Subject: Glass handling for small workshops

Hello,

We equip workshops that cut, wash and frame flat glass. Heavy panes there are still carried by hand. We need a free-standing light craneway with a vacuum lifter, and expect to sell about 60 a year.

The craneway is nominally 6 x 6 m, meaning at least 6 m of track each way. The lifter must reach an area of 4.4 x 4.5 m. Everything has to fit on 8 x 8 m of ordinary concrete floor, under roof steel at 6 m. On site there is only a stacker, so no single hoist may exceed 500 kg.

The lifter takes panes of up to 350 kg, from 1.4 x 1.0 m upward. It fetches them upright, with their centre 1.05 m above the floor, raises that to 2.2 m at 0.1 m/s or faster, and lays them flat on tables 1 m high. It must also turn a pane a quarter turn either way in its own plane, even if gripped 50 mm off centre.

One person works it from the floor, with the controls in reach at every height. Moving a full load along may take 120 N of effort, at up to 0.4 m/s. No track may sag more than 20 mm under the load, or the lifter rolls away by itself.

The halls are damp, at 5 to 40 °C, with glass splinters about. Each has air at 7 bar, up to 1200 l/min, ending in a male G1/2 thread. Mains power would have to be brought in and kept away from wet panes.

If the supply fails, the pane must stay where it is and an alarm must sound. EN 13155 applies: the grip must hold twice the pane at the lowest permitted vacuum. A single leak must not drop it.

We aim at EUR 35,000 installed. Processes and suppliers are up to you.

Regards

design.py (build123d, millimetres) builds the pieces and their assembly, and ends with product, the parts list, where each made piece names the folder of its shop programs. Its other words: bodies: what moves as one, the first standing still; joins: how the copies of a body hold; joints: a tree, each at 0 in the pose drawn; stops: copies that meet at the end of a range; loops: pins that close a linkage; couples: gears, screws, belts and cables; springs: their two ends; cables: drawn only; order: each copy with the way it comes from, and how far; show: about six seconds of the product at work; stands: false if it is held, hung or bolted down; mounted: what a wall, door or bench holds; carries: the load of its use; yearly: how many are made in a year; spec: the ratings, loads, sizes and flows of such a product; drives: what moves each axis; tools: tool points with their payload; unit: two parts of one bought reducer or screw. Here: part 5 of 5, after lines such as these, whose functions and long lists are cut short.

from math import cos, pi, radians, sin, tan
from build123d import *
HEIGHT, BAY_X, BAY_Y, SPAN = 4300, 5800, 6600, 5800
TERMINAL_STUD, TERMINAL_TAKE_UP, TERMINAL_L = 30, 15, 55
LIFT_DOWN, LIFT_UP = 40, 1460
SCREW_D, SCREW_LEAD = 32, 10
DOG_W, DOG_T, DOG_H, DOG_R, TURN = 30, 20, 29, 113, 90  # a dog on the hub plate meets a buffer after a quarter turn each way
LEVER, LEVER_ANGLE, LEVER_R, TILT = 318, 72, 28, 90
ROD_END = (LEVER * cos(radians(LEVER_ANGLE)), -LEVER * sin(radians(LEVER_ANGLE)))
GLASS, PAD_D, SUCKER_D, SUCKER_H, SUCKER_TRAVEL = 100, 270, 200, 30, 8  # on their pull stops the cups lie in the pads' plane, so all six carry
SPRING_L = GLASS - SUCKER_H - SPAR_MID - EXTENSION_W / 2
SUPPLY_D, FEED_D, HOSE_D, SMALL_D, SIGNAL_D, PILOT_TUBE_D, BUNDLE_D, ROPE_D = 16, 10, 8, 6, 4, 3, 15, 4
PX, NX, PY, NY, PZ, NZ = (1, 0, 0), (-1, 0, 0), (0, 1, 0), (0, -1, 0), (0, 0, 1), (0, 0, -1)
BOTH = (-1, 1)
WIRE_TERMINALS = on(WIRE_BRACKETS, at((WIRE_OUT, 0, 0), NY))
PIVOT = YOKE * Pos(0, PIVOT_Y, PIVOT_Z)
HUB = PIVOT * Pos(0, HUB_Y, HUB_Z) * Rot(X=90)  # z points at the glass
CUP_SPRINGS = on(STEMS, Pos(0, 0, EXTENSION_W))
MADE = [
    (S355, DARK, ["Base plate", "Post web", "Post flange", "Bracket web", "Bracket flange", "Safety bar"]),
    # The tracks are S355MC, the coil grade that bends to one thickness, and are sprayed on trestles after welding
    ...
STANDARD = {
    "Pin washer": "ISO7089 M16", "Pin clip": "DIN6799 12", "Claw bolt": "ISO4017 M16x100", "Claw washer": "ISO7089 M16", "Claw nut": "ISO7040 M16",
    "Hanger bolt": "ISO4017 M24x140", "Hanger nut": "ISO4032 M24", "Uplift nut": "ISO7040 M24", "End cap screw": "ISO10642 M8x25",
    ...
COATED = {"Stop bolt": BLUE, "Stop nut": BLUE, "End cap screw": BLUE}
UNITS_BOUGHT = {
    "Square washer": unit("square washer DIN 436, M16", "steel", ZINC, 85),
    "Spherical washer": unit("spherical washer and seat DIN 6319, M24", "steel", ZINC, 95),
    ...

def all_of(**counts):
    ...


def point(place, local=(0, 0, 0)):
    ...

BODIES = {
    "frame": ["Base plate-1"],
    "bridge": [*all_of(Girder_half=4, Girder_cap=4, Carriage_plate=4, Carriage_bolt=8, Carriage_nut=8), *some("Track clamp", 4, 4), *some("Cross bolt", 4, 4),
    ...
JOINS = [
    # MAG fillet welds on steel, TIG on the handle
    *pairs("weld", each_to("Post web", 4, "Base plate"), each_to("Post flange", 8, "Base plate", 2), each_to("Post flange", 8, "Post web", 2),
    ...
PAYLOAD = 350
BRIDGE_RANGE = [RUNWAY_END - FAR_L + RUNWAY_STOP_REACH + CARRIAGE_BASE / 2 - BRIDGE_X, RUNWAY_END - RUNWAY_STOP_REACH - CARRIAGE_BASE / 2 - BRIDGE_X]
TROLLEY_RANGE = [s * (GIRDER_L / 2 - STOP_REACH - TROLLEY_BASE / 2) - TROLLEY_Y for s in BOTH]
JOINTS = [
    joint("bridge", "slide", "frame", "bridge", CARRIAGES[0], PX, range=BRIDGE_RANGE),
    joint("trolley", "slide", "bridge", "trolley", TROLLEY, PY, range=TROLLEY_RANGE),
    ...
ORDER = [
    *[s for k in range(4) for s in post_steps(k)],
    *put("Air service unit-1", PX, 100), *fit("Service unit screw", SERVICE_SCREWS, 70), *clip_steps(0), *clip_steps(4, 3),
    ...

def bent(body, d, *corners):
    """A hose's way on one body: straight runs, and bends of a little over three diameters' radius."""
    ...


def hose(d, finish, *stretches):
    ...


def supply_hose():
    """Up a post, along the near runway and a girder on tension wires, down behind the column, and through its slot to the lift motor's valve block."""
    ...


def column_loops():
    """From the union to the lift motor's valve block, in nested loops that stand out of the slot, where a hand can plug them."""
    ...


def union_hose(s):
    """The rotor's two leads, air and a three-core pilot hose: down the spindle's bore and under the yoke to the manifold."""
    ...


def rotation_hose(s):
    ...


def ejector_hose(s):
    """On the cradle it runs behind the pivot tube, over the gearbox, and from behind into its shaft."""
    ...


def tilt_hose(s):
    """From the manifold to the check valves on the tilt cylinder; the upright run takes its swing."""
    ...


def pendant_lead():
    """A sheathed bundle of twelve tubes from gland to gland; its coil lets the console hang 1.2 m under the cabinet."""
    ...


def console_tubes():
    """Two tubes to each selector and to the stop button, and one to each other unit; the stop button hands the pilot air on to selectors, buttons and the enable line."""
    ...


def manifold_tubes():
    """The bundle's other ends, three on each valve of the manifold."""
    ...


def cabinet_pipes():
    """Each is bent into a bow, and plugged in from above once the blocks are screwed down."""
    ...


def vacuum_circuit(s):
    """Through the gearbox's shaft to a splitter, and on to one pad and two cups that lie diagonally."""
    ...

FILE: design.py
# The lifter runs on compressed air, with no board or electric supply
# Supply, 7 bar and 1000 l/min while lifting: service unit with its lockable valve -> PA12 hose 16 x 13 on the fixed runs, and braided polyurethane spirals 16 x 12
# -> the lift motor's valve block, 6.3 bar there -> rotary union -> manifold.
# Lift: selector 1 -> manifold -> union -> raise or lower pilot -> reversing valve -> motor. The valve block and the brake are built on to the motor.
# The brake lifts only while the motor has air: with the lever let go, or any hose burst, its springs hold the screw, and no air is stored behind the load.
# The exhaust throttle sets the lowering speed; lowering air is limited to 1.5 bar.
# Tilt: selector 2 -> manifold -> two 8 mm hoses -> meter-out throttles and piloted check valves -> cylinder. Its rod lock opens only while one hose has pressure.
# Rotation: selector 3 -> manifold with meter-out throttles -> two 6 mm hoses -> the worm's motor. The worm holds any angle.
# While the raise or lower pilot has pressure, a cartridge valve in the manifold vents the feed of the tilt and rotation valves: the supply can't drive them too.
# Vacuum, two circuits at -85 kPa: suction button -> manifold -> ejector with its tank -> gearbox's shaft -> splitter -> one pad and two cups.
# Sensing: a 3 mm tube from each ejector -> manifold -> its gauge, the lift interlock and the warning unit. With suction on, raising takes -75 kPa in both circuits.
# The warning unit sounds on its own battery above -75 kPa, and when the supply falls under 5 bar. At -75 kPa all six hold twice the rated pane in shear.
# Release takes one button on the console and one on the cabinet, well over 500 apart, so two hands and a head that is within reach.
# The stop button vents the pilot air and the enable line: the lift's main stop valve shuts, the 5/3 valves centre, brake and rod lock close, and the vacuum stays.
# Each spiral holds at least a fifth more hose than its joint's whole travel asks.
CABLES = [
    supply_hose(),
    *[hose(ROPE_D, "stainless steel", bent(body, ROPE_D, *[point(WIRE_TERMINALS[k], (0, 0, TERMINAL_L)) for k in ends])) for body, ends in (("frame", (0, 3)), ("bridge", (1, 2)))],
    *column_loops(),
    *[make(s) for make in (union_hose, tilt_hose, rotation_hose, ejector_hose) for s in BOTH],
    pendant_lead(),
    *console_tubes(),
    *manifold_tubes(),
    *cabinet_pipes(),
    *vacuum_circuit(-1),
    *vacuum_circuit(1),
]

product = {
    "name": "Light craneway 6 x 6 m with 350 kg vacuum lifter",
    "yearly": 60,
    "pieces": {
        **{name: {"folder": name.lower().replace(" ", "_"), "material": material, "finish": finish} for material, finish, names in MADE for name in names},
        **{name: {"bought": size, **({"finish": COATED[name]} if name in COATED else {})} for name, size in STANDARD.items()},
        **UNITS_BOUGHT,
    },
    "bodies": BODIES,
    "joins": JOINS,
    "joints": JOINTS,
    "loops": [{"between": ["tilt rod", "cradle"], "at": point(PIVOT, (0, *ROD_END)), "axis": PX}],
    "couples": [{"follows": "lift screw", "drive": "lift", "ratio": 360 / SCREW_LEAD, "between": ["Ball screw shaft-1", "Ball screw nut-1"], "unit": True}],
    "stops": [{"joint": "bridge", "at": BRIDGE_RANGE[0], "between": ["Truck plate-3", "Runway buffer-3"]},
              {"joint": "bridge", "at": BRIDGE_RANGE[1], "between": ["Truck plate-4", "Runway buffer-4"]},
              {"joint": "trolley", "at": TROLLEY_RANGE[0], "between": ["Truck plate-5", "Buffer-2"]},
              {"joint": "trolley", "at": TROLLEY_RANGE[1], "between": ["Truck plate-6", "Buffer-1"]},
              {"joint": "lift", "at": -LIFT_DOWN, "between": ["Lift buffer-2", "Ball screw nut-1"]},
              {"joint": "lift", "at": LIFT_UP, "between": ["Lift buffer-1", "Nut carrier-1"]},
              *[{"joint": "rotation", "at": s * TURN, "between": ["Stop dog-1", f"Rotation buffer-{k + 1}"]} for k, s in enumerate(BOTH)],
              *[{"joint": f"cup {k}", "at": end, "between": [f"{name}-{k}", f"Arm extension-{k}"]}
                for k in range(1, 5) for end, name in ((0, "Stem washer"), (SUCKER_TRAVEL, "Cup stem"))]],
    "springs": [{"copy": f"Cup spring-{k + 1}", "from": ["cup frame", point(place)], "to": [f"cup {k + 1}", point(place, (0, 0, SPRING_L))]} for k, place in enumerate(CUP_SPRINGS)],
    # Lift: 10.6 Nm at 720 rpm on a lead of 10, at 0.9; a vane motor starts with half as much again
    # Tilt, at 7 bar: 3520 N on a 221 mm arm with the pane upright, and 3175 N on 236 mm with it flat; rated is the lesser, less a tenth for the seals
    # Rotation: 7 Nm at 240 rpm through 80:1, at 0.36; it has no brake, as the worm locks itself
    "drives": [{"joint": "lift", "by": ["Lift motor case-1", "Lift motor shaft-1"], "rated": 6000, "peak": 9000, "speed": 120, "brake": True},
               {"joint": "tilt", "by": ["Tilt cylinder barrel-1", "Tilt cylinder rod-1"], "rated": 675, "peak": 750, "speed": 15, "brake": True},
               {"joint": "rotation", "by": ["Worm gearmotor case-1", "Worm gearmotor shaft-1"], "rated": 200, "peak": 300, "speed": 18, "brake": False}],
    "tools": [{"on": "Hub plate-1", "at": point(HUB, (0, 0, GLASS)), "payload_kg": PAYLOAD}],
    "carries": [{"on": all_of(Suction_pad_back=2, Suction_cup_back=4), "newtons": round(9.81 * PAYLOAD)}],
    "cables": CABLES,
    "order": ORDER,
    "show": [{"move": {"lift": 900}, "seconds": 1.2},
             {"move": {"bridge": -1400, "trolley": 1900, "rotation": TURN}, "seconds": 1.8},
             {"move": {"swivel": -90, "tilt": TILT}, "seconds": 1.5},
             {"move": {"lift": 0}, "seconds": 1},
             {"move": {"bridge": 0, "trolley": 0, "swivel": 0, "tilt": 0, "rotation": 0}, "seconds": 1.8}],
    "stands": False,
    "mounted": all_of(Base_plate=4),
    "spec": {"grams": 1470000, "size": [None, None, HEIGHT], "mates": [["Air service unit-1", "G1/2"]]},
}
